**Product:** a small ducted camera quadcopter with 2-inch propellers, flown by first-person view.

**Who needs it and why**
- Pilots who film indoors and close to people, and who need a clean picture from an aircraft that can brush a wall.

**Goals and targets**
- 1,500 a year, middle-priced. Cost matters, but less than flight weight and easy repair.
- At most 140 mm wide and 155 mm long, everything included.
- At most 160 g without battery.
- Payload 135 g: a battery of up to 100 g and a stripped action camera.
- 14.8 V supply, 290 W at lasting full power.
- At least 3 minutes of ordinary flight.
- Camera set by hand from level to at least 25° up, with no propeller in the picture.
- Blades shielded from the side in a bump at walking pace.
- Survives a tumble of 50 g with everything still attached.

**Use**
- Indoors and outdoors, in dry weather.
- Propellers changed in the field with one hex key.
- Video card and USB socket reachable without dismantling.

**Must fit**
- DJI O3 video unit: 32.5 × 30.5 × 14.5 mm, 28 g, four M1.6 threads on a 25.5 mm square. It runs hot.
- Its camera: 20 mm wide, 8.3 g, one M2 thread in each side.
- Its antenna: 3.3 mm stem, 3 g, two leads with U.FL plugs.
- Radio receiver: 3.4 × 11 × 18 mm, with a 50 mm wire aerial.
- Customers' four-cell packs, 650 to 850 mAh, with XT30 connectors.
- Control boards with holes on a 25.5 mm square.

**The maker**
- A small model-aircraft firm with its own workshop.
- The shop can't cut fibre laminates and can't print soft materials.

---

**What the brief asks of the airframe**

I declare 146 g without battery, the estimated sum of the parts. Steel screws (about 16 g) and metal plates (about 15 g) are a fifth of it. I size with that: 146 + 135 = 281 g, or 70 g per rotor. A 50 g tumble puts 0.135 × 490 = 66 N on the payload and 14 N on the video unit.

Heights below are above the floor. The nose points to -y.

**1. Propellers under the plate**

With motors on top, the ducts would stand above the plate. They leave a free circle only 2 × (47.5 - 30.1) = 35 mm across, so a longer pack would have to ride above them. I hang the motors upside down instead. The pack then lies crosswise on a 3 mm pad above the ducts, and the camera looks out over them.

Motor centres are at ±33.6 mm. With 60.2 mm duct lips this gives 127.4 mm of width and leaves 7 mm between neighbouring lips.

**2. A deep belly, turned 45°**

The video unit could sit under the pack, but that lifts the pack by 14.5 mm and takes the unit out of the rotors' air. I put it in the belly. Set square, its corners reach 21.5 mm along the diagonals, and the duct walls begin at about 20 mm. Turned 45°, it shows them a flat at 16.3 mm. Moving the motors outward would also work, but it costs width and plate.

The height between the plates adds up to 29 mm: unit 14.5, folded leads 9, board 1.6, soft mounts 3.9.

**3. Motors and propellers**

- *Needed:* hovering at 0.69 N takes 8.3 W per rotor by momentum theory, say 17 W with losses. At about 36,000 rpm that is 4.5 mN·m.
- *Given:* a 1205 outrunner of 5,500 rpm per volt, driving directly, gives 8 mN·m lasting and 18 peak.
- *Thrust:* an estimated 140 to 190 g each, so at least 560 g against 281 g.
- *Bearings:* two of 2 × 5 × 2.5 mm. Thrust presses the bell cap onto the lower one's inner ring.

**4. Main plate: 2 mm 7075-T6**

Fibre laminate is ruled out. A solid aluminium plate wastes mass, so each arm is two struts round a window, and pockets 1.5 mm deep from below leave a 0.5 mm floor. Counting only an arm's four 0.9 mm rims, the section modulus is 4 × 0.9 × 2² / 6 = 2.4 mm³. A 9 g motor and propeller at 50 g, 30 mm out, give 4.4 × 30 / 2.4 = 55 MPa, far below yield. I estimate the first resonance near 270 Hz, which the rotors pass at 16,000 rpm, below hover. This is to be tested.

**5. One guard for four ducts**

Four separate rings would need joints just where the knocks arrive. One polycarbonate moulding joins them with webs, and the volume has to carry the mould. Walls are 1.3 mm so that the melt fills them. The bore is 52 mm at its lower edge, which leaves about 0.9 mm round a 50.3 mm propeller. The duct spans 13 to 21.5 mm and the blades turn inside that height. No web crosses the bottom, so a propeller drops out after two screws.

None of the guard's flats is long enough for the warning, which takes about 67 mm in narrow 2 mm capitals. It runs round the outside of each rear duct instead, on a film label of 70 × 3.2 mm. The lip stands 2.6 mm further out and keeps walls off it.

**6. Columns that spare the plastic**

Five 12 mm aluminium columns join plate and guard. Belly and tail screws are tightened to 0.08 N·m, about 200 N. A plain 3.5 mm end would press the polycarbonate with about 35 MPa. A 5.4 mm foot brings it to 12 MPa.

Four M2 × 22 screws clamp bottom plate, cradle and guard to the columns, with 3.5 mm of thread engaged.

**7. Camera tilt**

A soft TPU hood holds the camera between two cheeks, and one screw through each cheek sets the friction. At 50 g the camera needs at most 0.0083 × 490 × 3 mm = 12 mN·m. With 1 MPa on each 6.2 mm pad and a friction of 0.5, the two give about 60 mN·m. The hood's floor stops the camera at level and a rib in its roof at 30°.

**8. Aerials and receiver**

The video antenna stands at the tail, leaning back 32°, so that its straight bore aims at the lead slot in the plate. The receiver stands in a 6 mm wide holder in the 7 mm gap between the rear ducts. A fork carries its aerial 18 mm behind the main plate's metal.

**9. Wiring**

- Three wires run under each arm to the nearest board edge. The motors', battery's and receiver's wires are soldered from below with the board in place.
- The battery leads rise through the rear left arm's window. A 220 µF capacitor sits beside the rear column.
- The video unit's leads lie folded on its lid, so the belly can hang 30 mm low while they are plugged in.

**Making**

- Plates: milled from 7075-T6 sheet, anodised.
- Columns: turned from 6061-T6, tapped at both ends.
- Guard: injection moulded polycarbonate.
- Hood, antenna mount, receiver holder, fork: injection moulded TPU, since the shop can't print it.
- Cradle: sintered PA12, which bears the video unit's heat.
- Pads: die cut from EPDM and foam, with adhesive backing.
- Control board: FR4, 1.6 mm, with solder tabs on its edges. A board maker has to cut it, as the shop can't.
- Bought: motors, propellers, video system, receiver, grommets, connectors, capacitor, strap, spacers, labels, USB lead, screws.

**Assembly**

1. Screw the motors under the main plate and stick on the battery pad.
2. Hang the board on its grommets and solder motor and battery wires.
3. Fit front and side columns, hood and antenna mount.
4. Push receiver holder and fork onto their columns from the top, then fit these. Solder the receiver and plug in the harness.
5. Offer up the guard. Fit tail screw, hood bolts, camera and antenna.
6. Build the belly, plug it in while it hangs low, and close it with four screws.
7. Add belly pad, labels, aerial and strap, and the propellers last.

Field service is propellers and belly. A new motor needs a soldering iron.

**Check against the brief**

- Width 140 mm: met, 127.4 mm.
- Length 155 mm: met, about 139 mm from duct to antenna.
- Mass 160 g: to be weighed. The estimate of 146 g leaves only 14 g free.
- Payload 135 g: to be tested. The low end of the estimated thrust is about twice the weight. Held to 222 W, it falls to about 560 × (222 / 290)^(2/3) = 469 g, or 1.7 times the weight. The action camera has no mount in the model yet; one has to be drawn.
- 290 W lasting: missed at the plug. 290 / 14.8 = 19.6 A, and an XT30 is rated for 15 A. Ordinary flight at about 120 W takes 8 A. The board also overheats at 290 W in still air. So the flight processor reads the shunt in the supply and cuts the throttle back: it holds the lasting current to 15 A, or 15 × 14.8 = 222 W, and bursts, which would reach 40 A, to the plug's 30 A peak. This limit and the board's heat at 222 W in still air have to be tested. The full 290 W would take a bigger connector on every customer's pack and a cooler board, so I ask the buyer: is 222 W enough?
- 3 minutes: to be tested. 80% of a 650 mAh pack at 120 W gives 3.8 minutes.
- Tilt 25°: met, 0 to 30°. The camera clears the guard by only about 0.4 mm at 30°, to be checked on first mouldings.
- No propeller in the picture: to be tested. With the camera level, the blade tips lie about 80° off the lens axis.
- Side shielding: met in geometry, the bump to be tested. How far a duct gives must be worked out first, as the blades have only 0.9 mm. The ducts are open above and below, so fingers can still reach in. The battery plug also sits above a duct. The label on each rear duct therefore reads HANDS AND HAIR AWAY. DISARM BY RADIO, THEN UNPLUG. The manual must open with the same words. Fingers stay at risk, so I ask the buyer: are meshes wanted, at some cost in thrust?
- 50 g tumble: to be tested, the strap above all.
- One hex key for propellers: met, 1.5 mm for all eight screws.
- Card and USB: met for the video unit's USB, through a 13 × 6.8 mm port in the cradle. A 12.35 × 6.5 mm plug just passes, to be tried on the first cradles. The control board's own socket faces a motor about 22 mm away, so a USB lead with an angled plug must come in the box; it isn't in the model yet, and its fit is to be tested. The card slot lies about 3 mm behind the cradle's face, so taking the card out by hand is to be tested. If fingers can't grip it, the port needs a recess.
- Packs: 44 mm are free between hood and antenna mount; the largest pack is to be tried.
- Boards on a 25.5 mm square: met, the plate's slots take 25.5 to 26.5 mm.
- Video unit's heat: to be measured with the rotors still.
- Cost: not costed. The five moulds have to be priced at 1,500 a year.

There is no power switch. Only pulling the plug isolates the pack.

The model below has neither the bigger connector nor the cooler board that 290 W would take. I won't release it until the current limit is in and tested.

design.py (build123d, millimetres) builds the pieces and their assembly, and ends with product, the parts list, where each made piece names the folder of its shop programs. Its other words: bodies: what moves as one, the first standing still; joins: how the copies of a body hold; joints: a tree, each at 0 in the pose drawn; holds_by: the pair that keeps a setting, or hand, or load; flexible: thin and springy; stops: copies that meet at the end of a range; cables: drawn only; order: each copy with the way it comes from, and how far; show: about six seconds of the product at work; in_place: wound, tied or threaded where it sits; yearly: how many are made in a year; spec: the ratings, loads, sizes and flows of such a product; drives: what moves each axis; tools: tool points with their payload; balances: it walks, flies, swims or balances. Part 1 of 2:

FILE: design.py
"""2-inch ducted pusher quadcopter with a digital video unit. The nose points to -y; it rests on its belly."""
import math

from build123d import *


# Fasteners
M2, M2_CLEAR, M2_PRINTED, M2_PITCH = 2.0, 2.2, 2.4, 0.4
M2_HEAD_D, M2_HEAD_H = 3.8, 2.0
WASHER_D, WASHER_T = 5.0, 0.3  # ISO 7089 M2

# Layout
MOTOR_XY = 33.6
COLUMN_R, TAIL_Y = 25.5, 47.7
COLUMN_D, COLUMN_L, COLUMN_SEAT, COLUMN_THREAD, COLUMN_CHAMFER = 3.5, 12.0, 1.0, 5.5, 0.3
COLUMN_FOOT_D, FOOT_CHAMFER, SEAT_PLAY = 5.4, 0.15, 0.15  # the foot lies sunk in the guard and spreads the screw's pull over it
COLUMNS = [(COLUMN_R, 0), (-COLUMN_R, 0), (0, -COLUMN_R), (0, COLUMN_R), (0, TAIL_Y)]
STACK_R = 25.5 / math.sqrt(2)  # the standard 25.5 mm square, turned 45 degrees
STACK = [(STACK_R, 0), (-STACK_R, 0), (0, -STACK_R), (0, STACK_R)]

# Heights above the floor
BOTTOM_T, PLATE_T, INSIDE_H = 1.5, 2.0, 29.0
BOTTOM_Z = M2_HEAD_H
CRADLE_Z = BOTTOM_Z + BOTTOM_T
PLATE_Z = CRADLE_Z + INSIDE_H
DECK_Z = PLATE_Z + PLATE_T
COLUMN_Z = PLATE_Z - COLUMN_L
LIP_Z = COLUMN_Z + COLUMN_SEAT
DUCT_H = 8.5
DUCT_Z = LIP_Z - DUCT_H

# Main plate: corners of the right half as (x, y, radius)
FRONT_ARM = [(29.8, -36.9, 2), (33.6, -42.3, 2.4), (37.2, -37.2, 5), (42.3, -33.6, 2.4), (37.2, -30, 5), (35, -26.3, 2.4),
             (29.7, -26.8, 3), (17.8, -13.1, 6), (18.2, -4.6, 6), (28, -1.9, 1.8)]
PLATE_EDGE = [(1.6, -28.6, 2), (3.6, -27.2, 2), *FRONT_ARM, *[(x, -y, r) for x, y, r in FRONT_ARM[::-1]], (6.5, 28.9, 1.5), (2.3, 50.2, 2.2)]
FRONT_WINDOW = [(12.6, -15.3, 3.2), (5.4, -23.1, 3.2), (26.2, -30.2, 0.9)]
REAR_WINDOW = [(11.3, 15, 1.2), (28.2, 31.9, 0.9), (8.2, 25.2, 1.5)]
MOTOR_CIRCLE, MOTOR_RELIEF = 9.0, 4.2  # standard motor face: four M2 on a 9 mm circle
PLATE_BORE = 11.0
SPARE_SQUARES, SPARE_D = (16.0, 20.0), 2.0  # standard board patterns
STACK_SLOT = 0.7  # takes boards of 25.5 to 26.5 mm
STRAP_SLOT_R, STRAP_SLOT_L, STRAP_SLOT_W = 14.8, 12.5, 2.0
COAX_SLOT_Y, COAX_SLOT_L, COAX_SLOT_W = 35.0, 6.0, 3.2
# Pockets in its underside bring the aluminium nearer to the mass of carbon; every edge keeps a rim and every screw its seat
POCKET_FLOOR, POCKET_CORNER = 0.5, 1.4
CENTRE_POCKET = [(6.5, -5.2), (12.8, -7.8), (12.8, 7.8), (6.5, 5.2)]  # one of four
COLUMN_POCKETS = [[(2.7, -16.8), (2.7, -24), (6.3, -24), (7.8, -16.8)], [(2.7, 16.8), (9.6, 16.8), (6.9, 25.5), (2.7, 25.5)]]
TAIL_POCKET = [(3.4, 39), (2.2, 45.3), (-2.2, 45.3), (-3.4, 39)]
GROOVES = [((17.7, -17.1), (29, -29.7), 3.0), ((9.8, -27.1), (25.4, -32.7), 2.7), ((16.5, 16.2), (29.1, 29.6), 2.8), ((11, 28.4), (25.8, 33.4), 1.9),
           ((3.6, 29), (3.4, 35.6), 1.7)]  # from, to, width: along the four struts and beside the tail's slot

# Bottom plate: one arm of four as (x, y, radius), and a window between two arms
BOTTOM_ARM = [(19, -4.4, 8), (28.5, -2.7, 2.6), (28.5, 2.7, 2.6), (19, 4.4, 8)]
BOTTOM_WINDOW = [(1, 1, 1), (16.5, 1, 1), (1, 16.5, 1)]
CASE_SCREW, CASE_CLEAR, CASE_HEAD_D, CASE_SINK_D, CASE_SCREW_L = 1.6, 1.8, 3.0, 3.4, 4.0

# Guard: z = 0 is the lower edge of the ducts
BORE_R, LIP_R, GUARD_WALL, LIP_T = 26.0, 30.1, 1.3, 1.2
THROAT_H, LIP_LAND, WEB_T, FLANGE_T, GUARD_DRAFT = 4.0, 0.7, 1.3, 1.5, 1.0
FLANGE_Z = DUCT_H - LIP_T
FOOT_H, FOOT_TIP_W, FOOT_ROOT_W, FOOT_TIP_T = 6.5, 7.5, 10.5, 1.15
SIDE_WEB_X, SIDE_WEB_R, SIDE_FLANGE_X, SIDE_FLANGE_R = 49.8, 40.0, 50.9, 26.0
BRIDGE_IN, BRIDGE_OUT, BOSS_D = 22.8, 28.2, 4.5
SEAT_RIM_D, SEAT_FLOOR, TAIL_SPOT = 7.7, 1.3, 0.5
NOSE_WEB_Y, NOSE_FLANGE = -58.0, (-60.5, -54.3)
TAIL_WEB_Y, TAIL_FLANGE = 49.4, (45.0, 50.4)
END_WEB_Z = 2.3
HOOD_BOLT_X, HOOD_BOLT_Y = 9.5, -57.4
HOOD_BOLTS = [(-HOOD_BOLT_X, HOOD_BOLT_Y), (HOOD_BOLT_X, HOOD_BOLT_Y)]
NOTCH_W, NOTCH_Y, NOTCH_Z = 22.0, (-54.3, -42.5), 6.0
LABEL_L, LABEL_W, LABEL_T, LABEL_Z = 70.0, 3.2, 0.1, 0.4  # the warning, in one line round the outside of each rear duct
LABEL_ARC = math.degrees(LABEL_L / (BORE_R + GUARD_WALL))

# Cradle and video unit (DJI O3 case)
VIDEO_L, VIDEO_W, VIDEO_H, VIDEO_CORNER = 32.5, 30.5, 14.5, 2.0
VIDEO_SOCKET_Z, VIDEO_SOCKET_SUNK = VIDEO_H - 2.5, 1.6
CRADLE_H, CRADLE_HALF, CRADLE_PLAY = DUCT_Z - CRADLE_Z, 18.2, 0.3
POST_D, POST_FLARE_D, POST_FLARE_H, POST_LAND = 6.2, 10.0, 3.4, 0.6
VENT_PLACES, VENT_W, VENT_Z = (9.8, 12.4), 1.1, 4.8
PORT_W, PORT_H, PORT_CORNER = 13.0, 6.8, 2.2  # passes a USB Type-C plug, 12.35 x 6.5, and a microSD card
VIDEO_USB_Z, VIDEO_CARD_Z = 4.6, 6.9
CAMERA_SOCKET, CAMERA_PLUG_L, CAMERA_PLUG_W, CAMERA_PLUG_H = (-7.0, -7.4), 4.5, 7.0, 2.4  # in the lid
ANTENNA_SOCKETS, UFL_D, UFL_H, UFL_TAIL, LID_SOCKET_DEPTH = [(2.0, 11.0), (2.0, 13.6)], 2.0, 1.5, 3.0, 1.0  # U.FL, in the lid

# Camera (DJI O3, 20 mm between the cheeks): its origin is the pivot
PIVOT_Y, PIVOT_Z = -41.7, 32.0
TILT, TILT_MOST = 20.0, 30.0
CAMERA_W, CAMERA_H, CAMERA_CORNER, CAMERA_RISE = 20.0, 19.5, 4.5, 2.0
CAMERA_FRONT, CAMERA_BACK, LENS_FRONT, BARREL_D = -4.5, 8.7, -12.5, 19.4
GLASS_D, GLASS_SUNK = 12.0, 1.8
PETAL_Z, PETAL_H = 7.8, 0.6  # the barrel's rim stands higher above and below the glass

# Hood: z = 0 is the top of the guard
HOOD_W, HOOD_WALL, HOOD_ROOF = 23.4, 1.7, 1.2
HOOD_PIVOT = PIVOT_Z - LIP_Z
HOOD_FLOOR = HOOD_PIVOT + CAMERA_RISE - CAMERA_H / 2
HOOD_DECK = DECK_Z - LIP_Z
HOOD_ROWS = [(-57, 27.2, 8), (-51, 27.9, 8), (-45, 27.9, 8), (-39, 26.4, 8), (-33, 23.2, 7), (-27, 17.8, 5), (-21, 13.6, 3)]  # y, roof, shoulder
HOOD_BACK, HOOD_TAIL = -28.8, -21.6
HOOD_MOUTH = [(-48.8, 29), (-46.7, 23.5), (-48.2, 19), (-50.5, 14.5), (-52.8, 11.5), (-55.4, 9.7)]
HOOD_JAW = [(-55.4, 9.7), (-53.6, 6), (-54.2, 2.5)]
HOOD_THROAT = [(-42, 2.8), (-39.8, 6), (-37, 9.8), (-33, 13.6)]
HOOD_PLAN = [(HOOD_W / 2 + 1, -60, 0), (HOOD_W / 2 + 1, -32, 0), (9, -27, 5), (2.2, HOOD_TAIL, 2)]
HOOD_ROOM = [(HOOD_W / 2, -60, 0), (HOOD_W / 2, -33, 0), (8.6, HOOD_BACK, 0)]  # the inside narrows with the tail, so that the cheeks keep their wall
EAR_ROWS = [(13, 8.2, 3, -34.5, -27.5), (18, 7.7, 3.9, -36.5, -27.8), (22, 7.1, 4, -36.8, -28.7), (26, 6.4, 3.1, -35.4, -30.2),
            (28.6, 5.8, 1.6, -34.1, -31.6), (29.8, 5.6, 0.6, -33.4, -32.4)]  # z, x, half width, front, back
HOOD_FOOT_W, HOOD_FOOT_H, HOOD_BROW = 6.0, 2.6, 0.9
CHEEK_SEAT, CHEEK_PLAY, CHEEK_PAD_D = 1.2, 0.3, 6.2  # the camera touches each cheek on a pad round its screw
STOP_W, STOP_L, STOP_AHEAD = 2.4, 10.0, 3.5
MOUNT_T = 2.6  # under the screws of hood and antenna mount
SPACER_D, SPACER_L, SPACER_FLANGE_D, SPACER_FLANGE_T = 3.2, 2.5, 4.8, 0.3  # carries these screws' pull through the soft pieces, and nips them 0.1

# Antenna and its mount: z = 0 is the top of the main plate
MOUNT_EDGE = [(2.4, 22.8, 1.5), (6.6, 28.4, 1.5), (2.5, 50.5, 2.3)]
SOCKET_Y, SOCKET_Z, SOCKET_D, SOCKET_DEPTH, ANTENNA_LEAN = 41.7, 9.8, 6.0, 8.5, 32.0
STEM_D, STEM_L, NECK_L, HEAD_D, HEAD_L = 3.3, 31.5, 3.5, 16.0, 16.5
SOCKET_BORE, SOCKET_GRIP = 3.1, 4.0  # the socket's deep end grips the stem
PLUG_WAY_W, PLUG_WAY_H, PLUG_WAY_CORNER, LEAD_GROOVE = 2.7, 2.2, 0.3, 1.0  # passes a U.FL plug while the other plug's lead lies in the groove

# Receiver, its holder, and the fork of its aerial: z = 0 is the top of the guard
COLLAR_D, COLLAR_BORE, GRIP = 6.2, 3.3, 0.04  # the soft collars push over their columns by hand
HOLDER_W, HOLDER_Y, HOLDER_TOP, HOLDER_BOTTOM = 6.0, (30.0, 43.5), 7.6, -16.0
RECEIVER_T, RECEIVER_W, RECEIVER_L, RECEIVER_Z = 3.4, 11.0, 18.0, -14.5
POCKET_NIP, POCKET_DRAFT = 0.2, 0.6  # the pocket narrows until it grips the receiver
FORK_H, FORK_T, FORK_X, FORK_KNEE = 4.2, 3.5, 10.5, 63.5
KEY_X, KEY_W, KEY_H, KEY_PLAY = 4.3, 1.6, 1.4, 0.15  # two lugs behind the guard's tail keep the fork from turning
LOOP_Y, LOOP_Z, LOOP_D, LOOP_HOLE = 66.0, -3.7, 9.0, 3.8
AERIAL_L, AERIAL_D, AERIAL_CAP_D, AERIAL_CAP_L = 50.0, 1.2, 3.4, 7.5
AERIAL_Y = LOOP_Y + LOOP_HOLE / 2 + 0.4

# Pads and strap
PAD_W, PAD_T, PAD_BORE, PAD_NOTCH_W, PAD_NOTCH_R = 27.0, 3.0, 12.0, 4.2, 9.8
FOAM_W, FOAM_BORE = 26.0, 19.0
STRAP_W, STRAP_T, STITCH_PITCH = 10.0, 1.6, 3.0
TACK_W, TACK_Z = 7.0, 6.5  # the boxed cross that sews the eye shut
RING_WIRE, RING_W, RING_L, RING_LEAN = 1.4, 13.4, 7.0, 38.0
RING_Y, RING_Z = -STRAP_SLOT_R, 14.0
STRAP_ARCH = [(STRAP_SLOT_R, 2), (12.2, 8), (4, 15.6), (-5, 19.4), (-12, 19.4), (-18, 18), (-23.5, 18.2), (-27.2, 21.8), (-23.5, 25.4), (-15.5, 25.7)]
STRAP_TAIL = [(-15.5, 25.7), (-5, 21.7), (4.8, 16.7), (13.2, 9.3), (19, 4.6)]

# Motor, a 1205 outrunner that is bought whole and balanced: z = 0 is its mounting face
BASE_T, BASE_LOBE = 2.4, [(6.35, -1.6, 1.2), (6.35, 1.6, 1.2), (2.6, 2.6, 2.5)]
TUBE_D, TUBE_TOP, SHOULDER_D, TUBE_BORE = 6.0, 10.5, 6.8, 4.3
BEARING_D, BEARING_W, BEARING_Z, BALL_CIRCLE, BALL_D = 5.0, 2.5, 0.1, 3.4, 0.8
SHAFT_D, SHAFT_TIP_D, SHAFT_END, SHAFT_TOP = 2.0, 1.5, -1.3, 18.3
BOND, PILOT_PLAY = 0.04, 0.02
CLIP_D, CLIP_T, CLIP_GAP, CLIP_GROOVE_D, CLIP_GROOVE_W = 3.25, 0.3, 1.01, 1.2, 0.4  # DIN 6799
SHIM_D, SHIM_T = 3.0, 0.3  # chosen for 0.05 of end play
STATOR_D, STATOR_H, STATOR_Z, TEETH, TOOTH_W, COIL_T = 12.0, 5.0, 5.0, 9, 1.0, 0.7
MAGNETS, MAGNET_ARC, MAGNET_Z, AIR_GAP = 12, 20.0, 5.1, 0.15
COMB_L = 1.5  # fingers of the cap that space the magnets
BELL_D, BELL_BORE, BELL_Z, BELL_RIM, BELL_TABS, BELL_TAB_H = 16.2, 15.0, 4.0, 12.4, 4, 0.8
BELL_NOTCH_W = 6.0
CAP_Z, CAP_FLOOR, MOTOR_H = MAGNET_Z + STATOR_H, 11.7, 14.1
CAP_RIM_D, CAP_RECESS_D, CAP_NOSE_D, CAP_NOSE_Z = BELL_BORE - BOND / 2, 13.0, 2.9, TUBE_TOP + 0.05
VENT_R, VENT_SLOT_W, VENT_ARC = 5.3, 2.0, 44.0
EDGE_BREAK = 0.2
SHEATH_R, SHEATH_L, SHEATH_Z, SHEATH_WALL = 10.0, 9.0, 1.3, 0.3  # the sleeve on its three leads

# Propeller, bought: standard T-mount hub with a 1.5 mm bore and two M2 holes 5 mm apart; z = 0 is its lower face
PROP_D, PROP_PITCH, BLADES = 50.3, 50.8, 5
HUB_D, HUB_H, HUB_HOLES, HUB_HOLE_D = 9.2, 4.5, 5.0, 2.1
BLADE_STEEPEST, BLADE_CAMBER, BLADE_EDGE, ROOT_FILLET = 42.0, 0.05, 0.12, 0.15
BLADE_FULLNESS = [(0.2, 0.5), (0.45, 0.86), (0.7, 1.0), (0.88, 0.82), (0.97, 0.46)]  # share of the chord from the trailing edge, share of the thickness
BLADE_ROWS = [(3.8, 4.4, 1.7, 2.2), (7.4, 5.2, 1.1, 2.25), (11, 6.1, 0.8, 2.25), (14.6, 7.2, 0.65, 2.25), (18.2, 7.6, 0.55, 2.35), (21.8, 6.9, 0.48, 2.6),
              (25.4, 4.8, 0.4, 2.9)]  # radius, chord, thickness, height
PROP_Z = PLATE_Z - MOTOR_H - HUB_H
ROTORS = [(-MOTOR_XY, MOTOR_XY, 1, 40, 20), (-MOTOR_XY, -MOTOR_XY, -1, 43, 0), (MOTOR_XY, -MOTOR_XY, 1, 55, 50),
          (MOTOR_XY, MOTOR_XY, -1, 20, 45)]  # x, y, sense seen from above, angle of the propeller, angle of the bell's tabs

# Control board, turned 45 degrees: z = 0 is its underside
BOARD_W, BOARD_T, BOARD_HOLES, BOARD_HOLE_D = 34.0, 1.6, 25.5, 3.0
GROMMET_D, GROMMET_ABOVE, GROMMET_BELOW = 4.4, 3.9, 1.7
BOARD_Z = PLATE_Z - GROMMET_ABOVE - BOARD_T
# Every wire ends on a plated-through pad on a tab, and is soldered from below with the board in place
PHASE_PAD_R, PHASE_PITCH, PHASE_HOLE_D, PHASE_TAB_R, PHASE_TAB_W = 18.6, 2.8, 0.9, 20.0, 8.6
PHASE_SHIFTS = (-1.8, 6.2, 0.0, 0.0)  # along each edge, clear of the battery leads and of the USB plug
PHASE_PADS = [[(PHASE_PAD_R, shift + k * PHASE_PITCH) for k in (-1, 0, 1)] for shift in PHASE_SHIFTS]  # as if each edge were the one on +x
BATTERY_PADS, BATTERY_HOLE_D, BATTERY_TAB_R = [(18.7, 8.9), (18.7, 5.1)], 1.7, 20.9  # plus, minus
RECEIVER_PADS, RECEIVER_HOLE_D = [(12.9, 21.1 - 1.4 * k) for k in range(4)], 0.6  # receive, send, supply, ground
RECEIVER_TAB = (11.1, 14.3, 22.2)  # its two sides, and its reach
USB_X, USB_W, USB_H, USB_L, USB_MOUTH = 4.6, 8.94, 3.2, 7.3, 17.6  # USB Type-C receptacle
USB_MOUTH_W, USB_MOUTH_H = 8.34, 2.56
SH_W, SH_L, SH_H, SH_MOUTH = 8.0, 4.25, 2.9, -14.0  # JST SH, six ways
SH_PLUG_L, SH_PLUG_W, SH_PLUG_H, SH_PLUG_BACK = 3.0, 7.0, 1.9, 0.6
CAN_D, CAN_L, CAN_X, CAN_Y, CAN_LEAD, CAN_PITCH = 6.3, 8.0, 7.3, 26.0, 0.6, 2.5
CAN_KNEE, CAN_HOLE_D, CAN_TAB_W = 1.8, 0.9, 6.0  # the can is glued to the end of a tab, and its leads turn up into holes of their own

# Battery plug, XT30: z = 0 is its back
PLUG_W, PLUG_T, PLUG_L, PLUG_PITCH = 10.2, 5.2, 13.0, 5.0
PLUG_AT, PLUG_LEAN, PLUG_SWING, PLUG_TWIST = (26, 38, 56.8), 55.0, 7.0, -14.0
PLUG_COLLAR, PLUG_WAIST, PLUG_NOTCH = 1.2, 2.4, 0.5
LEAD_D, SLEEVE_D, SLEEVE_L = 2.4, 3.3, 9.0
PHASE_WIRE_D, PHASE_WIRE_PITCH, SIGNAL_WIRE_D, COAX_D, BUNDLE_D = 0.9, 0.95, 0.5, 0.9, 1.8
FOLD_R, FOLD_X, BUNDLE_R, LOOP_X = 1.7, 8.0, 5.5, -6.0  # the video unit's leads lie folded on its lid, so that the belly can hang 30 mm low with them plugged in

ON_FLOOR = (Align.CENTER, Align.CENTER, Align.MIN)
HANGING = (Align.CENTER, Align.CENTER, Align.MAX)


def slope(degrees):
    return math.tan(math.radians(degrees))


def polar(r, degrees):
    return r * math.cos(math.radians(degrees)), r * math.sin(math.radians(degrees))


def both_sides(half):
    return [*half, *[(-x, y, r) for x, y, r in half[::-1]]]


def rounded(corners):
    """A flat face through corners (x, y, radius)."""
    points, arcs = [Vector(x, y) for x, y, _ in corners], []
    for k, (here, (_, _, r)) in enumerate(zip(points, corners)):
        back, on = (points[k - 1] - here).normalized(), (points[(k + 1) % len(points)] - here).normalized()
        half = math.radians(back.get_angle(on)) / 2
        arcs.append((here + back * r / math.tan(half), here + (back + on).normalized() * (r / math.sin(half) - r), here + on * r / math.tan(half)) if r else (here,))
    edges = [Edge.make_three_point_arc(*arc) for arc in arcs if len(arc) == 3] + [Edge.make_line(arcs[k - 1][-1], arc[0]) for k, arc in enumerate(arcs)]
    face = Face(Wire(edges))
    return face if face.normal_at().Z > 0 else -face


def four_times(corners):
    return [(*tuple(Vector(x, y).rotate(Axis.Z, 90 * k))[:2], r) for k in range(4) for x, y, r in corners]


def turned(points):
    """A solid of revolution about z through points (radius, z)."""
    with BuildPart() as solid:
        with BuildSketch(Plane.XZ):
            Polygon(*points, align=None)
        revolve(axis=Axis.Z)
    return solid.part


# ---------------------------------------------------------------- frame

def plate_pocket(corners):
    return rounded([(x, y, POCKET_CORNER) for x, y in corners])


def make_main_plate():
    with BuildPart() as plate:
        with BuildSketch():
            add(rounded(both_sides(PLATE_EDGE)))
            for window in (FRONT_WINDOW, REAR_WINDOW):
                add(rounded(window), mode=Mode.SUBTRACT)
                add(rounded([(-x, y, r) for x, y, r in window[::-1]]), mode=Mode.SUBTRACT)
            with PolarLocations(STRAP_SLOT_R, 4):
                SlotOverall(STRAP_SLOT_L, STRAP_SLOT_W, rotation=90, mode=Mode.SUBTRACT)
            with PolarLocations(STACK_R + STACK_SLOT / 2, 4):
                SlotCenterToCenter(STACK_SLOT, M2_CLEAR, mode=Mode.SUBTRACT)
            with Locations((0, COAX_SLOT_Y)):
                SlotOverall(COAX_SLOT_L, COAX_SLOT_W, rotation=90, mode=Mode.SUBTRACT)
        extrude(amount=PLATE_T)
        Hole(PLATE_BORE / 2)
        with GridLocations(2 * MOTOR_XY, 2 * MOTOR_XY, 2, 2):
            Hole(MOTOR_RELIEF / 2)
            with PolarLocations(MOTOR_CIRCLE / 2, 4):
                Hole(M2_CLEAR / 2)
        with Locations(*COLUMNS):
            Hole(M2_CLEAR / 2)
        for square in SPARE_SQUARES:
            with GridLocations(square, square, 2, 2):
                Hole(SPARE_D / 2)
        with BuildSketch():
            for start, end, width in GROOVES:
                SlotArc(Edge.make_line(start, end), width)
            add([plate_pocket(corners) for corners in COLUMN_POCKETS])
            mirror(about=Plane.YZ)
            add(plate_pocket(TAIL_POCKET))
            with PolarLocations(0, 4):
                add(plate_pocket(CENTRE_POCKET))
        extrude(amount=PLATE_T - POCKET_FLOOR, mode=Mode.SUBTRACT)
    return plate.part


def make_bottom_plate():
    with BuildPart() as plate:
        with BuildSketch():
            add(rounded(four_times(BOTTOM_ARM)))
            with PolarLocations(0, 4):
                add(rounded(BOTTOM_WINDOW), mode=Mode.SUBTRACT)
        extrude(amount=BOTTOM_T)
        with Locations(*COLUMNS[:4]):
            Hole(M2_CLEAR / 2)
        with Locations(Plane.XY.rotated((180, 0, 0))):
            with Locations(*STACK):
                CounterSinkHole(CASE_CLEAR / 2, CASE_SINK_D / 2, counter_sink_angle=90)
    return plate.part


def make_column():
    with BuildPart() as column:
        Cylinder(COLUMN_D / 2, COLUMN_L, align=ON_FLOOR)
        Cylinder(COLUMN_FOOT_D / 2, COLUMN_SEAT, align=ON_FLOOR)
        chamfer(column.edges().group_by(Axis.Z)[-1], COLUMN_CHAMFER)
        chamfer(column.edges().group_by(Axis.Z)[0], FOOT_CHAMFER)
        Hole((M2 - M2_PITCH) / 2)
        with Locations((0, 0, 0), (0, 0, COLUMN_L - COLUMN_THREAD)):
            Cylinder(M2 / 2, COLUMN_THREAD, align=ON_FLOOR, mode=Mode.SUBTRACT)
    return column.part


def duct_inside(depth):
    """The air's side of a duct as (radius, z): lower edge, throat, flare, lip. depth moves it into the wall."""
    throat = BORE_R + THROAT_H * slope(GUARD_DRAFT)
    return [(BORE_R + depth, 0), (throat + depth, THROAT_H), (throat + 0.9 + depth, 6.7 - depth / 2), (LIP_R - LIP_LAND + depth, DUCT_H)]


def duct_core(above=0.0):
    """All that lies inside a duct, as far as the middle of its wall."""
    edge, throat, flare, lip = duct_inside(0.4)
    with BuildPart() as core:
        with BuildSketch(Plane.XZ):
            with BuildLine():
                Polyline(lip, (lip[0], DUCT_H + 1 + above), (0, DUCT_H + 1 + above), (0, 0), edge, throat)
                ThreePointArc(throat, flare, lip)
            make_face()
        revolve(axis=Axis.Z)
    return core.part


def duct():
    """One ring with its foot on +x."""
    edge, throat, flare, lip = duct_inside(0)
    outer, waist = (edge[0] + GUARD_WALL, 0), (throat[0] + GUARD_WALL, THROAT_H)
    taper = (GUARD_WALL - FOOT_TIP_T) / 2 + 0.02
    with BuildPart() as foot:
        add(turned([edge, (edge[0] + taper, -FOOT_H), (outer[0] - taper, -FOOT_H), outer]))
        with BuildSketch(Plane.YZ):
            add(rounded(both_sides([(FOOT_TIP_W / 2, -FOOT_H, 1.6), (FOOT_ROOT_W / 2, -0.2, 3), (FOOT_ROOT_W, 0.3, 0), (FOOT_ROOT_W, 1, 0)])))
        extrude(amount=LIP_R, mode=Mode.INTERSECT)
    with BuildPart() as ring:
        with BuildSketch(Plane.XZ):
            with BuildLine():
                Polyline(waist, outer, edge, throat)
                ThreePointArc(throat, flare, lip)
                Polyline(lip, (LIP_R - 0.05, DUCT_H), (LIP_R, FLANGE_Z))
                ThreePointArc((LIP_R, FLANGE_Z), (waist[0] + 0.8, 6.15), waist)
            make_face()
        revolve(axis=Axis.Z)
        add(foot.part)
    return ring.part


def hood_notch(above=1.0):
    """Room for the hood and the camera in the lips of the front ducts."""
    with BuildPart() as notch:
        with BuildSketch(Plane.XY.offset(NOTCH_Z)):
            with Locations((0, sum(NOTCH_Y) / 2)):
                Rectangle(NOTCH_W, NOTCH_Y[1] - NOTCH_Y[0] - 0.6)
        extrude(amount=DUCT_H - NOTCH_Z + above, taper=-5)
    return notch.part


def guard_webs():
    """Flanges, walls and bosses that join the four ducts."""
    draft = slope(GUARD_DRAFT)
    with BuildPart() as webs:
        with BuildSketch(Plane.XY.offset(DUCT_H - FLANGE_T)):
            with PolarLocations((BRIDGE_IN + BRIDGE_OUT) / 2, 4):
                Rectangle(BRIDGE_OUT - BRIDGE_IN, 20)
            for (y0, y1), width in ((NOSE_FLANGE, 52), (TAIL_FLANGE, 26)):
                with Locations((0, (y0 + y1) / 2)):
                    Rectangle(width, y1 - y0)
            with PolarLocations(SIDE_WEB_X + 2, 2):
                Rectangle(4 + 2 * (GUARD_WALL + 0.2), 28)
            with PolarLocations(SIDE_FLANGE_X + SIDE_FLANGE_R, 2):
                Circle(SIDE_FLANGE_R, mode=Mode.SUBTRACT)
        extrude(amount=FLANGE_T)
        # concave walls between the front and rear ducts
        lean = FLANGE_Z * draft / 2 + 0.01
        with BuildPart(mode=Mode.PRIVATE) as side:
            with Locations((SIDE_WEB_X + SIDE_WEB_R, 0)):
                add(turned([(SIDE_WEB_R, 0), (SIDE_WEB_R + WEB_T, 0), (SIDE_WEB_R + WEB_T + lean, FLANGE_Z), (SIDE_WEB_R - lean, FLANGE_Z)]))
            with Locations((SIDE_WEB_X, 0, 0)):
                Box(20, 36, 2 * DUCT_H, mode=Mode.INTERSECT)
        with PolarLocations(0, 2):
            add(side.part)
        # straight walls: four bridges, nose and tail
        walls = [(COLUMN_R + 0.9, 90 * k, 22, 0) for k in range(4)] + [(-NOSE_WEB_Y, -90, 54, END_WEB_Z), (TAIL_WEB_Y, 90, 30, END_WEB_Z)]
        for reach, angle, length, bottom in walls:
            with BuildSketch(Plane.XY.offset(bottom)):
                with PolarLocations(reach, 1, start_angle=angle):
                    Rectangle(WEB_T, length)
            extrude(amount=FLANGE_Z - bottom, taper=-0.6)
        with BuildSketch(Plane.XY.offset(END_WEB_Z)):
            with GridLocations(43, 0, 2, 1):
                with Locations((0, NOSE_WEB_Y + 1.4)):
                    Rectangle(4.4, 3)
        extrude(amount=FLANGE_Z - END_WEB_Z, taper=-GUARD_DRAFT)
        bosses = [(p, COLUMN_FOOT_D, 0) for p in COLUMNS[:4]] + [(COLUMNS[4], COLUMN_FOOT_D, END_WEB_Z)] + [(p, BOSS_D, END_WEB_Z) for p in HOOD_BOLTS] + [((0, NOSE_WEB_Y), 2.6, END_WEB_Z)]
        for place, d, bottom in bosses:
            with Locations((*place, bottom)):
                Cone(d / 2, d / 2 + (FLANGE_Z - bottom) * draft, FLANGE_Z - bottom, align=ON_FLOOR)
        with Locations(*[(x, y, DUCT_H) for x, y in COLUMNS]):
            Cylinder(SEAT_RIM_D / 2, COLUMN_SEAT + SEAT_FLOOR, align=HANGING)
        with GridLocations(2 * MOTOR_XY, 2 * MOTOR_XY, 2, 2):
            add(duct_core(), mode=Mode.SUBTRACT)
    return webs.part


def make_guard():
    with BuildPart() as guard:
        add(guard_webs())
        with PolarLocations(MOTOR_XY * math.sqrt(2), 4, start_angle=45):
            add(duct())
        add(hood_notch(), mode=Mode.SUBTRACT)
        with Locations(*[(x, y, DUCT_H) for x, y in COLUMNS + HOOD_BOLTS]):
            Cone(M2_CLEAR / 2 + DUCT_H * slope(0.6), M2_CLEAR / 2, DUCT_H, align=HANGING, mode=Mode.SUBTRACT)
        with Locations(*[(x, y, DUCT_H) for x, y in COLUMNS]):
            Cone(COLUMN_FOOT_D / 2 + SEAT_PLAY, COLUMN_FOOT_D / 2 + SEAT_PLAY + 0.1, COLUMN_SEAT, align=HANGING, mode=Mode.SUBTRACT)
        with Locations((*COLUMNS[4], END_WEB_Z)):
            Cylinder(WASHER_D / 2 + 0.5, TAIL_SPOT, align=ON_FLOOR, mode=Mode.SUBTRACT)
    return guard.part


def make_cradle():
    with BuildPart() as cradle:
        with BuildSketch() as plan:
            Rectangle(2 * CRADLE_HALF, 2 * CRADLE_HALF, rotation=45)
            with PolarLocations(COLUMN_R - 2, 4):
                SlotCenterToCenter(4, POST_D)
            fillet([v for v in plan.vertices() if 20 < Vector(v).length < COLUMN_R - 1], 2)
        extrude(amount=CRADLE_H)
        with Locations(*[(x, y, CRADLE_H) for x, y in COLUMNS[:4]]):
            add(turned([(0, 0), (0, -POST_FLARE_H), (POST_D / 2 - 0.2, -POST_FLARE_H), (POST_FLARE_D / 2, -POST_LAND), (POST_FLARE_D / 2, 0)]))
        with BuildSketch():
            RectangleRounded(VIDEO_L + 2 * CRADLE_PLAY, VIDEO_W + 2 * CRADLE_PLAY, VIDEO_CORNER, rotation=45)
        extrude(amount=CRADLE_H, mode=Mode.SUBTRACT)
        with Locations(*COLUMNS[:4]):
            Hole(M2_PRINTED / 2)
        with Locations((0, HOLDER_Y[0] - CRADLE_PLAY)):  # a flat that clears the receiver holder
            Box(POST_FLARE_D, POST_FLARE_D, CRADLE_H, align=(Align.CENTER, Align.MIN, Align.MIN), mode=Mode.SUBTRACT)
        # chevron vents and a port in all four walls; one port serves the video unit's socket and card
        for angle in (45, -45):
            wall = Plane.XZ.rotated((0, 0, angle))
            with BuildSketch(wall):
                for x, s in ((x, s) for x in VENT_PLACES for s in (-1, 1)):
                    back = [(s * (x - 1), VENT_Z - 2.4), (s * (x + 1), VENT_Z), (s * (x - 1), VENT_Z + 2.4)]
                    Polygon(*(back + [(u - s * VENT_W * 1.3, v) for u, v in back[::-1]])[::s], align=None)
                with Locations((0, VIDEO_USB_Z)):
                    RectangleRounded(PORT_W, PORT_H, PORT_CORNER)
            extrude(amount=CRADLE_HALF + 1, both=True, mode=Mode.SUBTRACT)
    return cradle.part


def hood_section(y, roof, shoulder, depth):
    """The hood across at y; depth runs through its wall, from 0 outside to 1 inside."""
    half = HOOD_W / 2 - depth * ((HOOD_W - CAMERA_W) / 2 - CHEEK_PLAY)
    floor, roof = HOOD_FLOOR - 1.5 * (1 - depth), roof - depth * HOOD_ROOF
    corner, crown = CAMERA_CORNER + (1 - depth) * HOOD_WALL, half - 3.6 + 0.7 * depth
    with BuildSketch(Plane.XZ.offset(-y)) as section:
        with BuildLine():
            for s in (1, -1):
                RadiusArc((s * (half - corner), floor), (s * half, floor + corner), -s * corner)
                Line((s * half, floor + corner), (s * half, roof - shoulder))
                TangentArc((s * half, roof - shoulder), (s * crown, roof), tangent=(0, 1))
            Line((crown, roof), (-crown, roof))
            Line((corner - half, floor), (half - corner, floor))
        make_face()
    return section.sketch


def ear_section(z, x, half, front, back):
    """An ear across at z: hollow in front, with a ridge behind."""
    with BuildSketch(Plane.XY.offset(z)) as section:
        with BuildLine():
            ThreePointArc((x - half, front + 0.3 * half), (x, front + 0.35 * half), (x + half, front))
            Spline((x + half, front), (x + 0.75 * half, front + 0.6 * (back - front)), (x, back), (x - 0.75 * half, front + 0.6 * (back - front)), (x - half, front + 0.3 * half))
        make_face()
    return section.sketch


def make_hood():
    with BuildPart() as ear:
        loft([ear_section(*row) for row in EAR_ROWS])
    with BuildPart() as sweep_room:  # the camera's underside at full tilt; when it is level, the floor stops it
        with BuildSketch(Plane.XZ):
            with Locations((0, CAMERA_RISE - CAMERA_H / 4)):
                RectangleRounded(CAMERA_W + 2 * CHEEK_PLAY - 0.02, CAMERA_H / 2, CAMERA_CORNER)
        extrude(amount=CAMERA_BACK, both=True)
    with BuildPart() as stop:  # the barrel meets this rib of the roof at full tilt
        with BuildSketch(Plane.YZ):
            with Locations((CAMERA_FRONT - STOP_AHEAD, CAMERA_RISE + BARREL_D / 2)):
                Polygon((0, 0), polar(STOP_L, TILT_MOST), (-STOP_L, STOP_L), (-STOP_L, 0), align=None)
        extrude(amount=STOP_W / 2, both=True)
    full_tilt = Location((0, PIVOT_Y, HOOD_PIVOT), (-TILT_MOST, 0, 0))
    with BuildPart() as hood:
        loft([hood_section(*row, 0) for row in HOOD_ROWS])
        with BuildSketch(Plane.XY.offset(-1)):
            add(rounded(both_sides(HOOD_PLAN)))
        extrude(amount=40, mode=Mode.INTERSECT)
        add([ear.part, ear.part.mirror(Plane.YZ)])
        with BuildSketch(Plane.YZ):
            with BuildLine():
                Spline(*HOOD_MOUTH)
                ThreePointArc(*HOOD_JAW)
                Polyline(HOOD_JAW[-1], (HOOD_JAW[-1][0], 0.5), (-48, 0.5), HOOD_THROAT[0])
                Spline(*HOOD_THROAT)
                Polyline(HOOD_THROAT[-1], (-30.5, HOOD_DECK), (-20, HOOD_DECK), (-20, 32), (HOOD_MOUTH[0][0], 32), HOOD_MOUTH[0])
            make_face()
        extrude(amount=HOOD_W, both=True, mode=Mode.INTERSECT)
        with BuildPart(mode=Mode.SUBTRACT):
            loft([hood_section(*row, 1) for row in HOOD_ROWS])
            with BuildSketch(Plane.XY.offset(-1)):
                add(rounded(both_sides(HOOD_ROOM)))
            extrude(amount=40, mode=Mode.INTERSECT)
            with Locations(full_tilt):
                add(stop.part, mode=Mode.SUBTRACT)
        with Locations(full_tilt):
            add(sweep_room.part, mode=Mode.SUBTRACT)
        with Locations(*[Location((s * CAMERA_W / 2, PIVOT_Y, HOOD_PIVOT), (0, s * 90, 0)) for s in (-1, 1)]):
            Cone(CHEEK_PAD_D / 2, CHEEK_PAD_D / 2 + 4 * CHEEK_PLAY, 2 * CHEEK_PLAY, align=ON_FLOOR)
        # foot with an arched brow between its two bolts
        with BuildSketch():
            with Locations((0, HOOD_BOLT_Y)):
                SlotCenterToCenter(2 * HOOD_BOLT_X, HOOD_FOOT_W)
        extrude(amount=HOOD_FOOT_H)
        with BuildSketch(Plane.XZ.offset(-HOOD_JAW[-1][0] - 1)):
            add(rounded(both_sides([(6, 0, 0), (9.5, HOOD_FLOOR - 0.1, 0)])))
        extrude(amount=2.5)
        with BuildSketch(Plane.XZ.offset(-HOOD_BOLT_Y - 1.5)):
            with BuildLine():
                brow = SagittaArc((-7, HOOD_FOOT_H), (7, HOOD_FOOT_H), HOOD_BROW)
                Line(brow @ 1, brow @ 0)
            make_face()
        extrude(amount=1.5 + HOOD_FOOT_W / 2)
        with Locations(*[(x, y, HOOD_FOOT_H) for x, y in HOOD_BOLTS]):
            Cylinder(M2_PRINTED / 2, HOOD_FOOT_H, align=HANGING, mode=Mode.SUBTRACT)
        with Locations((*COLUMNS[2], HOOD_DECK + MOUNT_T + 6)):
            CounterBoreHole(SPACER_D / 2, SPACER_FLANGE_D / 2 + 0.2, 6)
        with Locations(*[Location((s * HOOD_W / 2, PIVOT_Y, HOOD_PIVOT), (0, s * 90, 0)) for s in (-1, 1)]):
            CounterBoreHole(M2_CLEAR / 2, M2_HEAD_D / 2 + 0.3, HOOD_WALL - CHEEK_SEAT, HOOD_WALL + 1)
    return hood.part


SOCKET = Location((0, SOCKET_Y, SOCKET_Z), (-ANTENNA_LEAN, 0, 0))


def make_antenna_mount():
    with BuildPart() as mount:
        with BuildSketch(Plane.XY.offset(MOUNT_T)):
            add(rounded(both_sides([(5.4, 29, 1.5), (3.3, 44, 0.5)])))
        with BuildSketch(Plane(SOCKET).offset(-3)):
            add(rounded(both_sides([(2.6, -3.3, 1.5), (2.6, 2.2, 0.5)])))
        loft(ruled=True)
        with Locations(SOCKET):
            Cylinder(SOCKET_D / 2, SOCKET_DEPTH + 0.5, align=HANGING)
        with BuildSketch():
            add(rounded(both_sides(MOUNT_EDGE)))
        extrude(amount=MOUNT_T)
        with Locations(SOCKET):
            Hole(SOCKET_BORE / 2, SOCKET_DEPTH)
            Hole(STEM_D / 2, SOCKET_DEPTH - SOCKET_GRIP)
        with BuildSketch(Plane(SOCKET)):
            RectangleRounded(PLUG_WAY_W, PLUG_WAY_H, PLUG_WAY_CORNER)
            with Locations((0, -PLUG_WAY_H / 2)):
                SlotCenterToCenter(LEAD_GROOVE, LEAD_GROOVE, rotation=90)
        extrude(amount=-20, mode=Mode.SUBTRACT)
        with Locations(*COLUMNS[3:]):
            Hole(SPACER_D / 2)
    return mount.part


def receiver_pocket(depth):
    with BuildPart() as pocket:
        with BuildSketch(Plane.XY.offset(RECEIVER_Z)):
            with Locations((0, sum(HOLDER_Y) / 2)):
                RectangleRounded(RECEIVER_T - POCKET_NIP, RECEIVER_W, 0.4)
        extrude(amount=depth, taper=-POCKET_DRAFT)
    return pocket.part


def make_receiver_holder():
    middle, length = sum(HOLDER_Y) / 2, HOLDER_Y[1] - HOLDER_Y[0]
    with BuildPart() as holder:
        with BuildSketch():
            with Locations((0, COLUMN_R)):
                Circle(COLLAR_D / 2)
                Rectangle(HOLDER_W - 1.6, middle - COLUMN_R, align=(Align.CENTER, Align.MIN))
        extrude(amount=HOLDER_TOP)
        with BuildSketch(Plane.XY.offset(HOLDER_BOTTOM)):
            with Locations((0, middle)):
                RectangleRounded(HOLDER_W, length, 0.8)
        extrude(amount=HOLDER_TOP - HOLDER_BOTTOM)
        add(receiver_pocket(HOLDER_TOP - RECEIVER_Z), mode=Mode.SUBTRACT)
        with BuildSketch(Plane.YZ):
            with Locations((middle - 3.4, 1.5), (middle - 3.4, -5.5), (middle + 3.4, -5.5)):
                RectangleRounded(3.2, 4.6, 1)
        extrude(amount=HOLDER_W, both=True, mode=Mode.SUBTRACT)
        with Locations((0, COLUMN_R - 0.8, BOARD_Z - LIP_Z - 1)):  # the board's corner floats clear of the collar
            Box(COLLAR_D, COLLAR_D, HOLDER_TOP, align=(Align.CENTER, Align.MAX, Align.MIN), mode=Mode.SUBTRACT)
        with Locations(COLUMNS[3]):
            Hole(COLLAR_BORE / 2)
    return holder.part


def make_aerial_fork():
    with BuildPart() as arm:
        with BuildSketch(Plane.YZ.offset(FORK_X)):
            with Locations((LOOP_Y, LOOP_Z)):
                Circle(LOOP_D / 2)
            Polygon((FORK_KNEE - 2, FORK_H), (FORK_KNEE - 1.5, LOOP_Z + 1), (LOOP_Y + 3.7, LOOP_Z + 2.4), (FORK_KNEE + 1, FORK_H), align=None)
            with Locations((LOOP_Y, LOOP_Z)):
                Circle(LOOP_HOLE / 2, mode=Mode.SUBTRACT)
            with Locations((AERIAL_Y, LOOP_Z)):
                Circle((AERIAL_D - GRIP) / 2, mode=Mode.SUBTRACT)
        extrude(amount=FORK_T / 2, both=True)
        with BuildSketch():
            Polygon((0, TAIL_Y + 4.4), (0, TAIL_Y), (2.5, TAIL_Y - 1.5), (FORK_X + FORK_T / 2, FORK_KNEE - 2), (FORK_X - FORK_T / 2, FORK_KNEE), align=None)
        extrude(amount=FORK_H)
        with Locations((KEY_X, TAIL_FLANGE[1] + KEY_PLAY + KEY_W / 2)):
            Box(KEY_W, KEY_W, KEY_H, align=HANGING)
    with BuildPart() as fork:
        with Locations(COLUMNS[4]):
            Cylinder(COLLAR_D / 2, FORK_H, align=ON_FLOOR)
        add([arm.part, arm.part.mirror(Plane.YZ)])
        with Locations(COLUMNS[4]):
            Hole(COLLAR_BORE / 2)
    return fork.part


def make_battery_pad():
    with BuildPart() as pad:
        with BuildSketch() as plan:
            Rectangle(PAD_W, PAD_W)
            with PolarLocations(PAD_NOTCH_R + 10, 4, start_angle=45):
                SlotOverall(20, PAD_NOTCH_W, mode=Mode.SUBTRACT)
            fillet([v for v in plan.vertices() if Vector(v).length > PAD_W / 2], 1.5)
            Circle(PAD_BORE / 2, mode=Mode.SUBTRACT)
        extrude(amount=PAD_T)
    return pad.part


def make_warning_label():
    """A film strip on a duct's outer wall, from +x on; z = 0 is the lower edge of the duct."""
    low, high = [(BORE_R + GUARD_WALL + z * slope(GUARD_DRAFT), z) for z in (LABEL_Z, LABEL_Z + LABEL_W)]
    with BuildPart() as label:
        with BuildSketch(Plane.XZ):
            Polygon(low, (low[0] + LABEL_T, low[1]), (high[0] + LABEL_T, high[1]), high, align=None)
        revolve(axis=Axis.Z, revolution_arc=LABEL_ARC)
    return label.part


def make_belly_pad():
    with BuildPart() as pad:
        with BuildSketch():
            RectangleRounded(FOAM_W, FOAM_W, 6, rotation=45)
            Circle(FOAM_BORE / 2, mode=Mode.SUBTRACT)
        extrude(amount=BOTTOM_Z)
    return pad.part


# ---------------------------------------------------------------- motor

def make_motor_base():
    with BuildPart() as base:
        with BuildSketch():
            add(rounded(four_times(BASE_LOBE)))
        extrude(amount=BASE_T)
        tube, seat = (TUBE_D - BOND) / 2, BEARING_D / 2
        add(turned([(0, BASE_T), (SHOULDER_D / 2, BASE_T), (SHOULDER_D / 2, STATOR_Z), (tube, STATOR_Z), (tube, TUBE_TOP - 0.1), (tube - 0.1, TUBE_TOP), (0, TUBE_TOP)]))
        add(turned([(0, 0), (seat + EDGE_BREAK, 0), (seat, EDGE_BREAK), (seat, BEARING_Z + BEARING_W), (TUBE_BORE / 2, BEARING_Z + BEARING_W), (TUBE_BORE / 2, TUBE_TOP - BEARING_W),
                    (seat, TUBE_TOP - BEARING_W), (seat, TUBE_TOP - 0.1), (seat + 0.1, TUBE_TOP), (0, TUBE_TOP)]), mode=Mode.SUBTRACT)
        with PolarLocations(MOTOR_CIRCLE / 2, 4):
            Cylinder(M2 / 2, BASE_T, align=ON_FLOOR, mode=Mode.SUBTRACT)
    return base.part

def make_bell_ring():
    out, bore = BELL_D / 2, BELL_BORE / 2
    with BuildPart() as ring:
        add(turned([(bore, BELL_Z), (out - EDGE_BREAK, BELL_Z), (out, BELL_Z + EDGE_BREAK), (out, BELL_RIM), (bore + EDGE_BREAK, BELL_RIM), (bore, BELL_RIM - EDGE_BREAK)]))
        with BuildSketch(Plane.XY.offset(BELL_RIM)):
            with PolarLocations(out, BELL_TABS, start_angle=180 / BELL_TABS):
                Rectangle(4, BELL_NOTCH_W)
        extrude(amount=-BELL_TAB_H, mode=Mode.SUBTRACT)
    return ring.part


def make_bell_cap():
    rim = CAP_RIM_D / 2
    with BuildPart() as cap:
        add(turned([(0, CAP_NOSE_Z), (CAP_NOSE_D / 2, CAP_NOSE_Z), (CAP_NOSE_D / 2, CAP_FLOOR), (CAP_RECESS_D / 2, CAP_FLOOR), (CAP_RECESS_D / 2, CAP_Z), (rim - EDGE_BREAK, CAP_Z),
                    (rim, CAP_Z + EDGE_BREAK), (rim, BELL_RIM), (HUB_D / 2, MOTOR_H), (0, MOTOR_H)]))
        with BuildSketch():
            with PolarLocations(0, BELL_TABS, start_angle=180 / BELL_TABS):
                SlotArc(Edge.make_circle(VENT_R, start_angle=-VENT_ARC / 2, end_angle=VENT_ARC / 2), VENT_SLOT_W)
            with GridLocations(HUB_HOLES, 0, 2, 1):
                Circle(M2 / 2)
            Circle(SHAFT_D / 2)
        extrude(amount=MOTOR_H, mode=Mode.SUBTRACT)
        with BuildPart(mode=Mode.PRIVATE) as finger:
            with BuildSketch(Plane.XZ):
                with Locations((CAP_RECESS_D / 2, CAP_Z - COMB_L)):
                    Rectangle(rim - EDGE_BREAK - CAP_RECESS_D / 2, COMB_L, align=Align.MIN)
            revolve(axis=Axis.Z, revolution_arc=360 / MAGNETS - MAGNET_ARC - 0.4)
        with PolarLocations(0, MAGNETS, start_angle=MAGNET_ARC + 0.2):
            add(finger.part)
    return cap.part


GROOVE_TOP = BEARING_Z - SHIM_T - CLIP_T + CLIP_GROOVE_W


def make_motor_shaft():
    journal, tip, groove = SHAFT_D / 2, (SHAFT_TIP_D - PILOT_PLAY) / 2, CLIP_GROOVE_D / 2
    with BuildPart() as shaft:
        add(turned([(0, SHAFT_END), (journal - 0.1, SHAFT_END), (journal, SHAFT_END + 0.1), (journal, GROOVE_TOP - CLIP_GROOVE_W), (groove, GROOVE_TOP - CLIP_GROOVE_W), (groove, GROOVE_TOP),
                    (journal, GROOVE_TOP), (journal, MOTOR_H - 0.5), (tip, MOTOR_H - 0.1), (tip, SHAFT_TOP - EDGE_BREAK), (tip - EDGE_BREAK, SHAFT_TOP), (0, SHAFT_TOP)]))
    return shaft.part


def make_stator_core():
    with BuildPart() as core:
        with BuildSketch(Plane.XY.offset(STATOR_Z)):
            Circle(STATOR_D / 2)
            Circle(STATOR_D / 2 - 0.45, mode=Mode.SUBTRACT)
            with PolarLocations(STATOR_D / 2, TEETH, start_angle=180 / TEETH):
                Rectangle(2, 1, mode=Mode.SUBTRACT)
            with PolarLocations(STATOR_D / 2 - 1.5, TEETH):
                Rectangle(2.4, TOOTH_W)
            Circle(SHOULDER_D / 2 + 0.15)
            Circle(TUBE_D / 2, mode=Mode.SUBTRACT)
        extrude(amount=STATOR_H)
    return core.part


def make_stator_winding():
    first, turns, wire = SHOULDER_D / 2 + 0.3, 3, 0.56
    with BuildPart() as coil:
        for k in range(turns):
            with BuildSketch(Plane.YZ.offset(first + k * wire)):
                with Locations((0, STATOR_Z + STATOR_H / 2)):
                    SlotOverall(STATOR_H + 2 * COIL_T + 0.2 + 0.2 * (k % 2), TOOTH_W + 2 * COIL_T + 0.25 * k, rotation=90)
                    Rectangle(TOOTH_W, STATOR_H, mode=Mode.SUBTRACT)
            extrude(amount=wire)
    with BuildPart() as winding:
        with PolarLocations(0, TEETH):
            add(coil.part)
        add(turned([(first - 0.1, STATOR_Z - 0.5), (first + 0.4, STATOR_Z - 0.5), (first + 0.4, STATOR_Z - 0.1), (first - 0.1, STATOR_Z - 0.1)]))  # crossovers
    return winding.part


def make_magnet():
    with BuildPart() as magnet:
        with BuildSketch(Plane.XZ):
            with Locations((STATOR_D / 2 + AIR_GAP, MAGNET_Z)):
                Rectangle((BELL_BORE - BOND - STATOR_D) / 2 - AIR_GAP, STATOR_H, align=Align.MIN)
        revolve(axis=Axis.Z, revolution_arc=MAGNET_ARC)
    return magnet.part


def tube(outside, bore, length):
    with BuildPart() as ring:
        Cylinder(outside / 2, length, align=ON_FLOOR)
        Hole(bore / 2)
    return ring.part


def make_bearing_outer_ring():
    with BuildPart() as ring:
        add(turned([(1.52, 0.15), (2.1, 0.15), (2.1, 0), (BEARING_D / 2, 0), (BEARING_D / 2, BEARING_W), (2.1, BEARING_W), (2.1, BEARING_W - 0.15), (1.52, BEARING_W - 0.15)]))
        with Locations((0, 0, BEARING_W / 2)):
            Torus(BALL_CIRCLE / 2, BALL_D / 2)
    return ring.part


def make_bearing_inner_ring():
    with BuildPart() as ring:
        add(tube(SHIM_D, SHAFT_D, BEARING_W))
        with Locations((0, 0, BEARING_W / 2)):
            Torus(BALL_CIRCLE / 2, (BALL_D + BOND) / 2, mode=Mode.SUBTRACT)
    return ring.part


def make_shim():
    return tube(SHIM_D, SHAFT_D + 0.05, SHIM_T)


def make_clip():
    with BuildPart() as clip:
        with BuildSketch():
            Circle(CLIP_D / 2)
            Circle(CLIP_GROOVE_D / 2, mode=Mode.SUBTRACT)
            with Locations((CLIP_D / 4, 0)):
                Rectangle(CLIP_D / 2, CLIP_GAP, mode=Mode.SUBTRACT)
        extrude(amount=CLIP_T)
    return clip.part


def make_motor_sleeve():
    with BuildPart() as sleeve:
        with BuildSketch(Plane.YZ):
            SlotCenterToCenter(2 * PHASE_WIRE_PITCH, PHASE_WIRE_D + 2 * SHEATH_WALL)
            SlotCenterToCenter(2 * PHASE_WIRE_PITCH, PHASE_WIRE_D, mode=Mode.SUBTRACT)
        extrude(amount=SHEATH_L)
    return sleeve.part


def blade_points(r, chord, thick, height, sense):
    """A blade's section at radius r as (y, z) on its middle line: trailing edge, middle, leading edge; and its upright thickness."""
    pitch = min(math.degrees(math.atan(PROP_PITCH / (2 * math.pi * r))), BLADE_STEEPEST)
    y, z = polar(chord / 2, pitch)
    return (-sense * y, height - z), (0, height + BLADE_CAMBER * chord), (sense * y, height + z), thick / math.cos(math.radians(pitch))


def blade_section(row, sense):
    trailing, middle, leading, thick = blade_points(*row, sense)
    line = Edge.make_spline([trailing, middle, leading])
    stations = [(0, BLADE_EDGE), *((along, share * thick) for along, share in BLADE_FULLNESS), (1, BLADE_EDGE)]
    top, under = [[line @ along + Vector(0, s * t / 2) for along, t in stations] for s in (1, -1)]
    with BuildSketch(Plane.YZ.offset(row[0])) as section:
        with BuildLine():
            Spline(*top)
            Line(top[-1], under[-1])
            Spline(*under[::-1])
            Line(under[0], top[0])
        make_face()
    return section.sketch


def propeller(sense):
    with BuildPart() as blade:
        loft([blade_section(row, sense) for row in BLADE_ROWS])
        Cylinder(PROP_D / 2, 4 * HUB_H, mode=Mode.INTERSECT)
    with BuildPart() as prop:
        Cylinder(HUB_D / 2, HUB_H, align=ON_FLOOR, rotation=(0, 0, 180 / BLADES))
        with PolarLocations(0, BLADES):
            add(blade.part)
        fillet(prop.edges(Select.NEW), ROOT_FILLET)
        Hole(SHAFT_TIP_D / 2)
        with GridLocations(HUB_HOLES, 0, 2, 1):
            Hole(HUB_HOLE_D / 2)
    return prop.part


def make_propeller_ccw():
    return propeller(1)


def make_propeller_cw():
    return propeller(-1)


# ---------------------------------------------------------------- electronics

def on_board(x, y):
    """A place in the aircraft's plan, in the board's coordinates."""
    return tuple(Vector(x, y).rotate(Axis.Z, -45))[:2]


def edge_place(side, x, y):
    """A place at the board's edge on +x, turned to that side."""
    return tuple(Vector(x, y).rotate(Axis.Z, 90 * side))[:2]


CAN_PADS = [on_board(CAN_X + s * CAN_PITCH / 2, CAN_Y - CAN_KNEE) for s in (-1, 1)]  # plus, minus


def board_corners():
    half, corner, (left, right, reach) = BOARD_W / 2, (BOARD_W - BOARD_HOLES) / 2, RECEIVER_TAB
    outer, inner = (on_board(CAN_X + s * CAN_TAB_W / 2, CAN_Y) for s in (1, -1))
    first = PHASE_SHIFTS[0] - PHASE_TAB_W / 2
    corners = [(half, first, 0.8), (BATTERY_TAB_R, first, 1.2), (BATTERY_TAB_R, BATTERY_TAB_R + outer[1] - outer[0], 3), (*outer, 0.8), (*inner, 0.8), (half, half + inner[1] - inner[0], 0.6),
               (half, right, 1.5), (right, half, 1), (right, reach, 1), (left, reach, 1), (left, half, 0.6)]
    for side in (1, 2, 3):
        y0, y1 = (PHASE_SHIFTS[side] + s * PHASE_TAB_W / 2 for s in (-1, 1))
        corners += [(*edge_place(side, x, y), r) for x, y, r in ((half, y0, 0.8), (PHASE_TAB_R, y0, 1.2), (PHASE_TAB_R, y1, 1.2), (half, y1, 0.8), (half, half, corner))]
    return corners


def make_control_board():
    with BuildPart() as board:
        with BuildSketch():
            add(rounded(board_corners()))
        extrude(amount=BOARD_T)
        with GridLocations(BOARD_HOLES, BOARD_HOLES, 2, 2):
            Hole(BOARD_HOLE_D / 2)
        phases = [edge_place(side, *pad) for side, pads in enumerate(PHASE_PADS) for pad in pads]
        for pads, d in ((BATTERY_PADS, BATTERY_HOLE_D), (CAN_PADS, CAN_HOLE_D), (phases, PHASE_HOLE_D), (RECEIVER_PADS, RECEIVER_HOLE_D)):
            with Locations(*pads):
                Hole(d / 2)
    return board.part


def make_grommet():
    out, neck, top = GROMMET_D / 2, BOARD_HOLE_D / 2, BOARD_T + GROMMET_ABOVE
    return turned([(M2 / 2 + 0.05, -GROMMET_BELOW), (out - 0.3, -GROMMET_BELOW), (out, 0.3 - GROMMET_BELOW), (out, 0), (neck, 0), (neck, BOARD_T), (out, BOARD_T), (out, top), (M2 / 2 + 0.05, top)])


def make_usb_socket():
    with BuildPart() as socket:
        with BuildSketch(Plane.XZ):
            with Locations((0, -USB_H / 2)):
                SlotOverall(USB_W, USB_H)
        extrude(amount=USB_L)
        with BuildSketch(Plane.XZ):
            with Locations((0, -USB_H / 2)):
                SlotOverall(USB_MOUTH_W, USB_MOUTH_H)
                Rectangle(6.7, 0.7, mode=Mode.SUBTRACT)
        extrude(amount=6.2, mode=Mode.SUBTRACT)
    return socket.part


def make_video_socket():
    with BuildPart() as socket:
        Box(SH_L, SH_W, SH_H, align=(Align.MIN, Align.CENTER, Align.MAX))
        with Locations((0, 0, -SH_H / 2)):
            Box(SH_PLUG_L, SH_PLUG_W, SH_PLUG_H, align=(Align.MIN, Align.CENTER, Align.CENTER), mode=Mode.SUBTRACT)
    return socket.part


def make_harness_plug():
    with BuildPart() as plug:
        Box(SH_PLUG_L, SH_PLUG_W + GRIP, SH_PLUG_H, align=(Align.MIN, Align.CENTER, Align.CENTER))
        Box(SH_PLUG_BACK, SH_W, 2.6, align=(Align.MAX, Align.CENTER, Align.CENTER))
    return plug.part


BOARD = Location((0, 0, BOARD_Z), (0, 0, 45))
CAN_AT = Vector(CAN_X, CAN_Y, BOARD_Z - CAN_LEAD)


def make_capacitor():
    with BuildPart() as capacitor:
        add(turned([(0, 0), (CAN_D / 2 - 0.3, 0), (CAN_D / 2, 0.4), (CAN_D / 2, 0.9), (CAN_D / 2 - 0.3, 1.4), (CAN_D / 2, 1.9), (CAN_D / 2, CAN_L - 0.3), (CAN_D / 2 - 0.3, CAN_L), (0, CAN_L)]),
            rotation=(-90, 0, 0))
        for x in (-CAN_PITCH / 2, CAN_PITCH / 2):
            with BuildLine() as lead:
                FilletPolyline((x, 0.5, 0), (x, -CAN_KNEE, 0), (x, -CAN_KNEE, CAN_LEAD + BOARD_T + 0.4), radius=0.7)
            with BuildSketch(Plane(lead.line @ 0, z_dir=lead.line % 0)):
                Circle(CAN_LEAD / 2)
            sweep()
    return capacitor.part
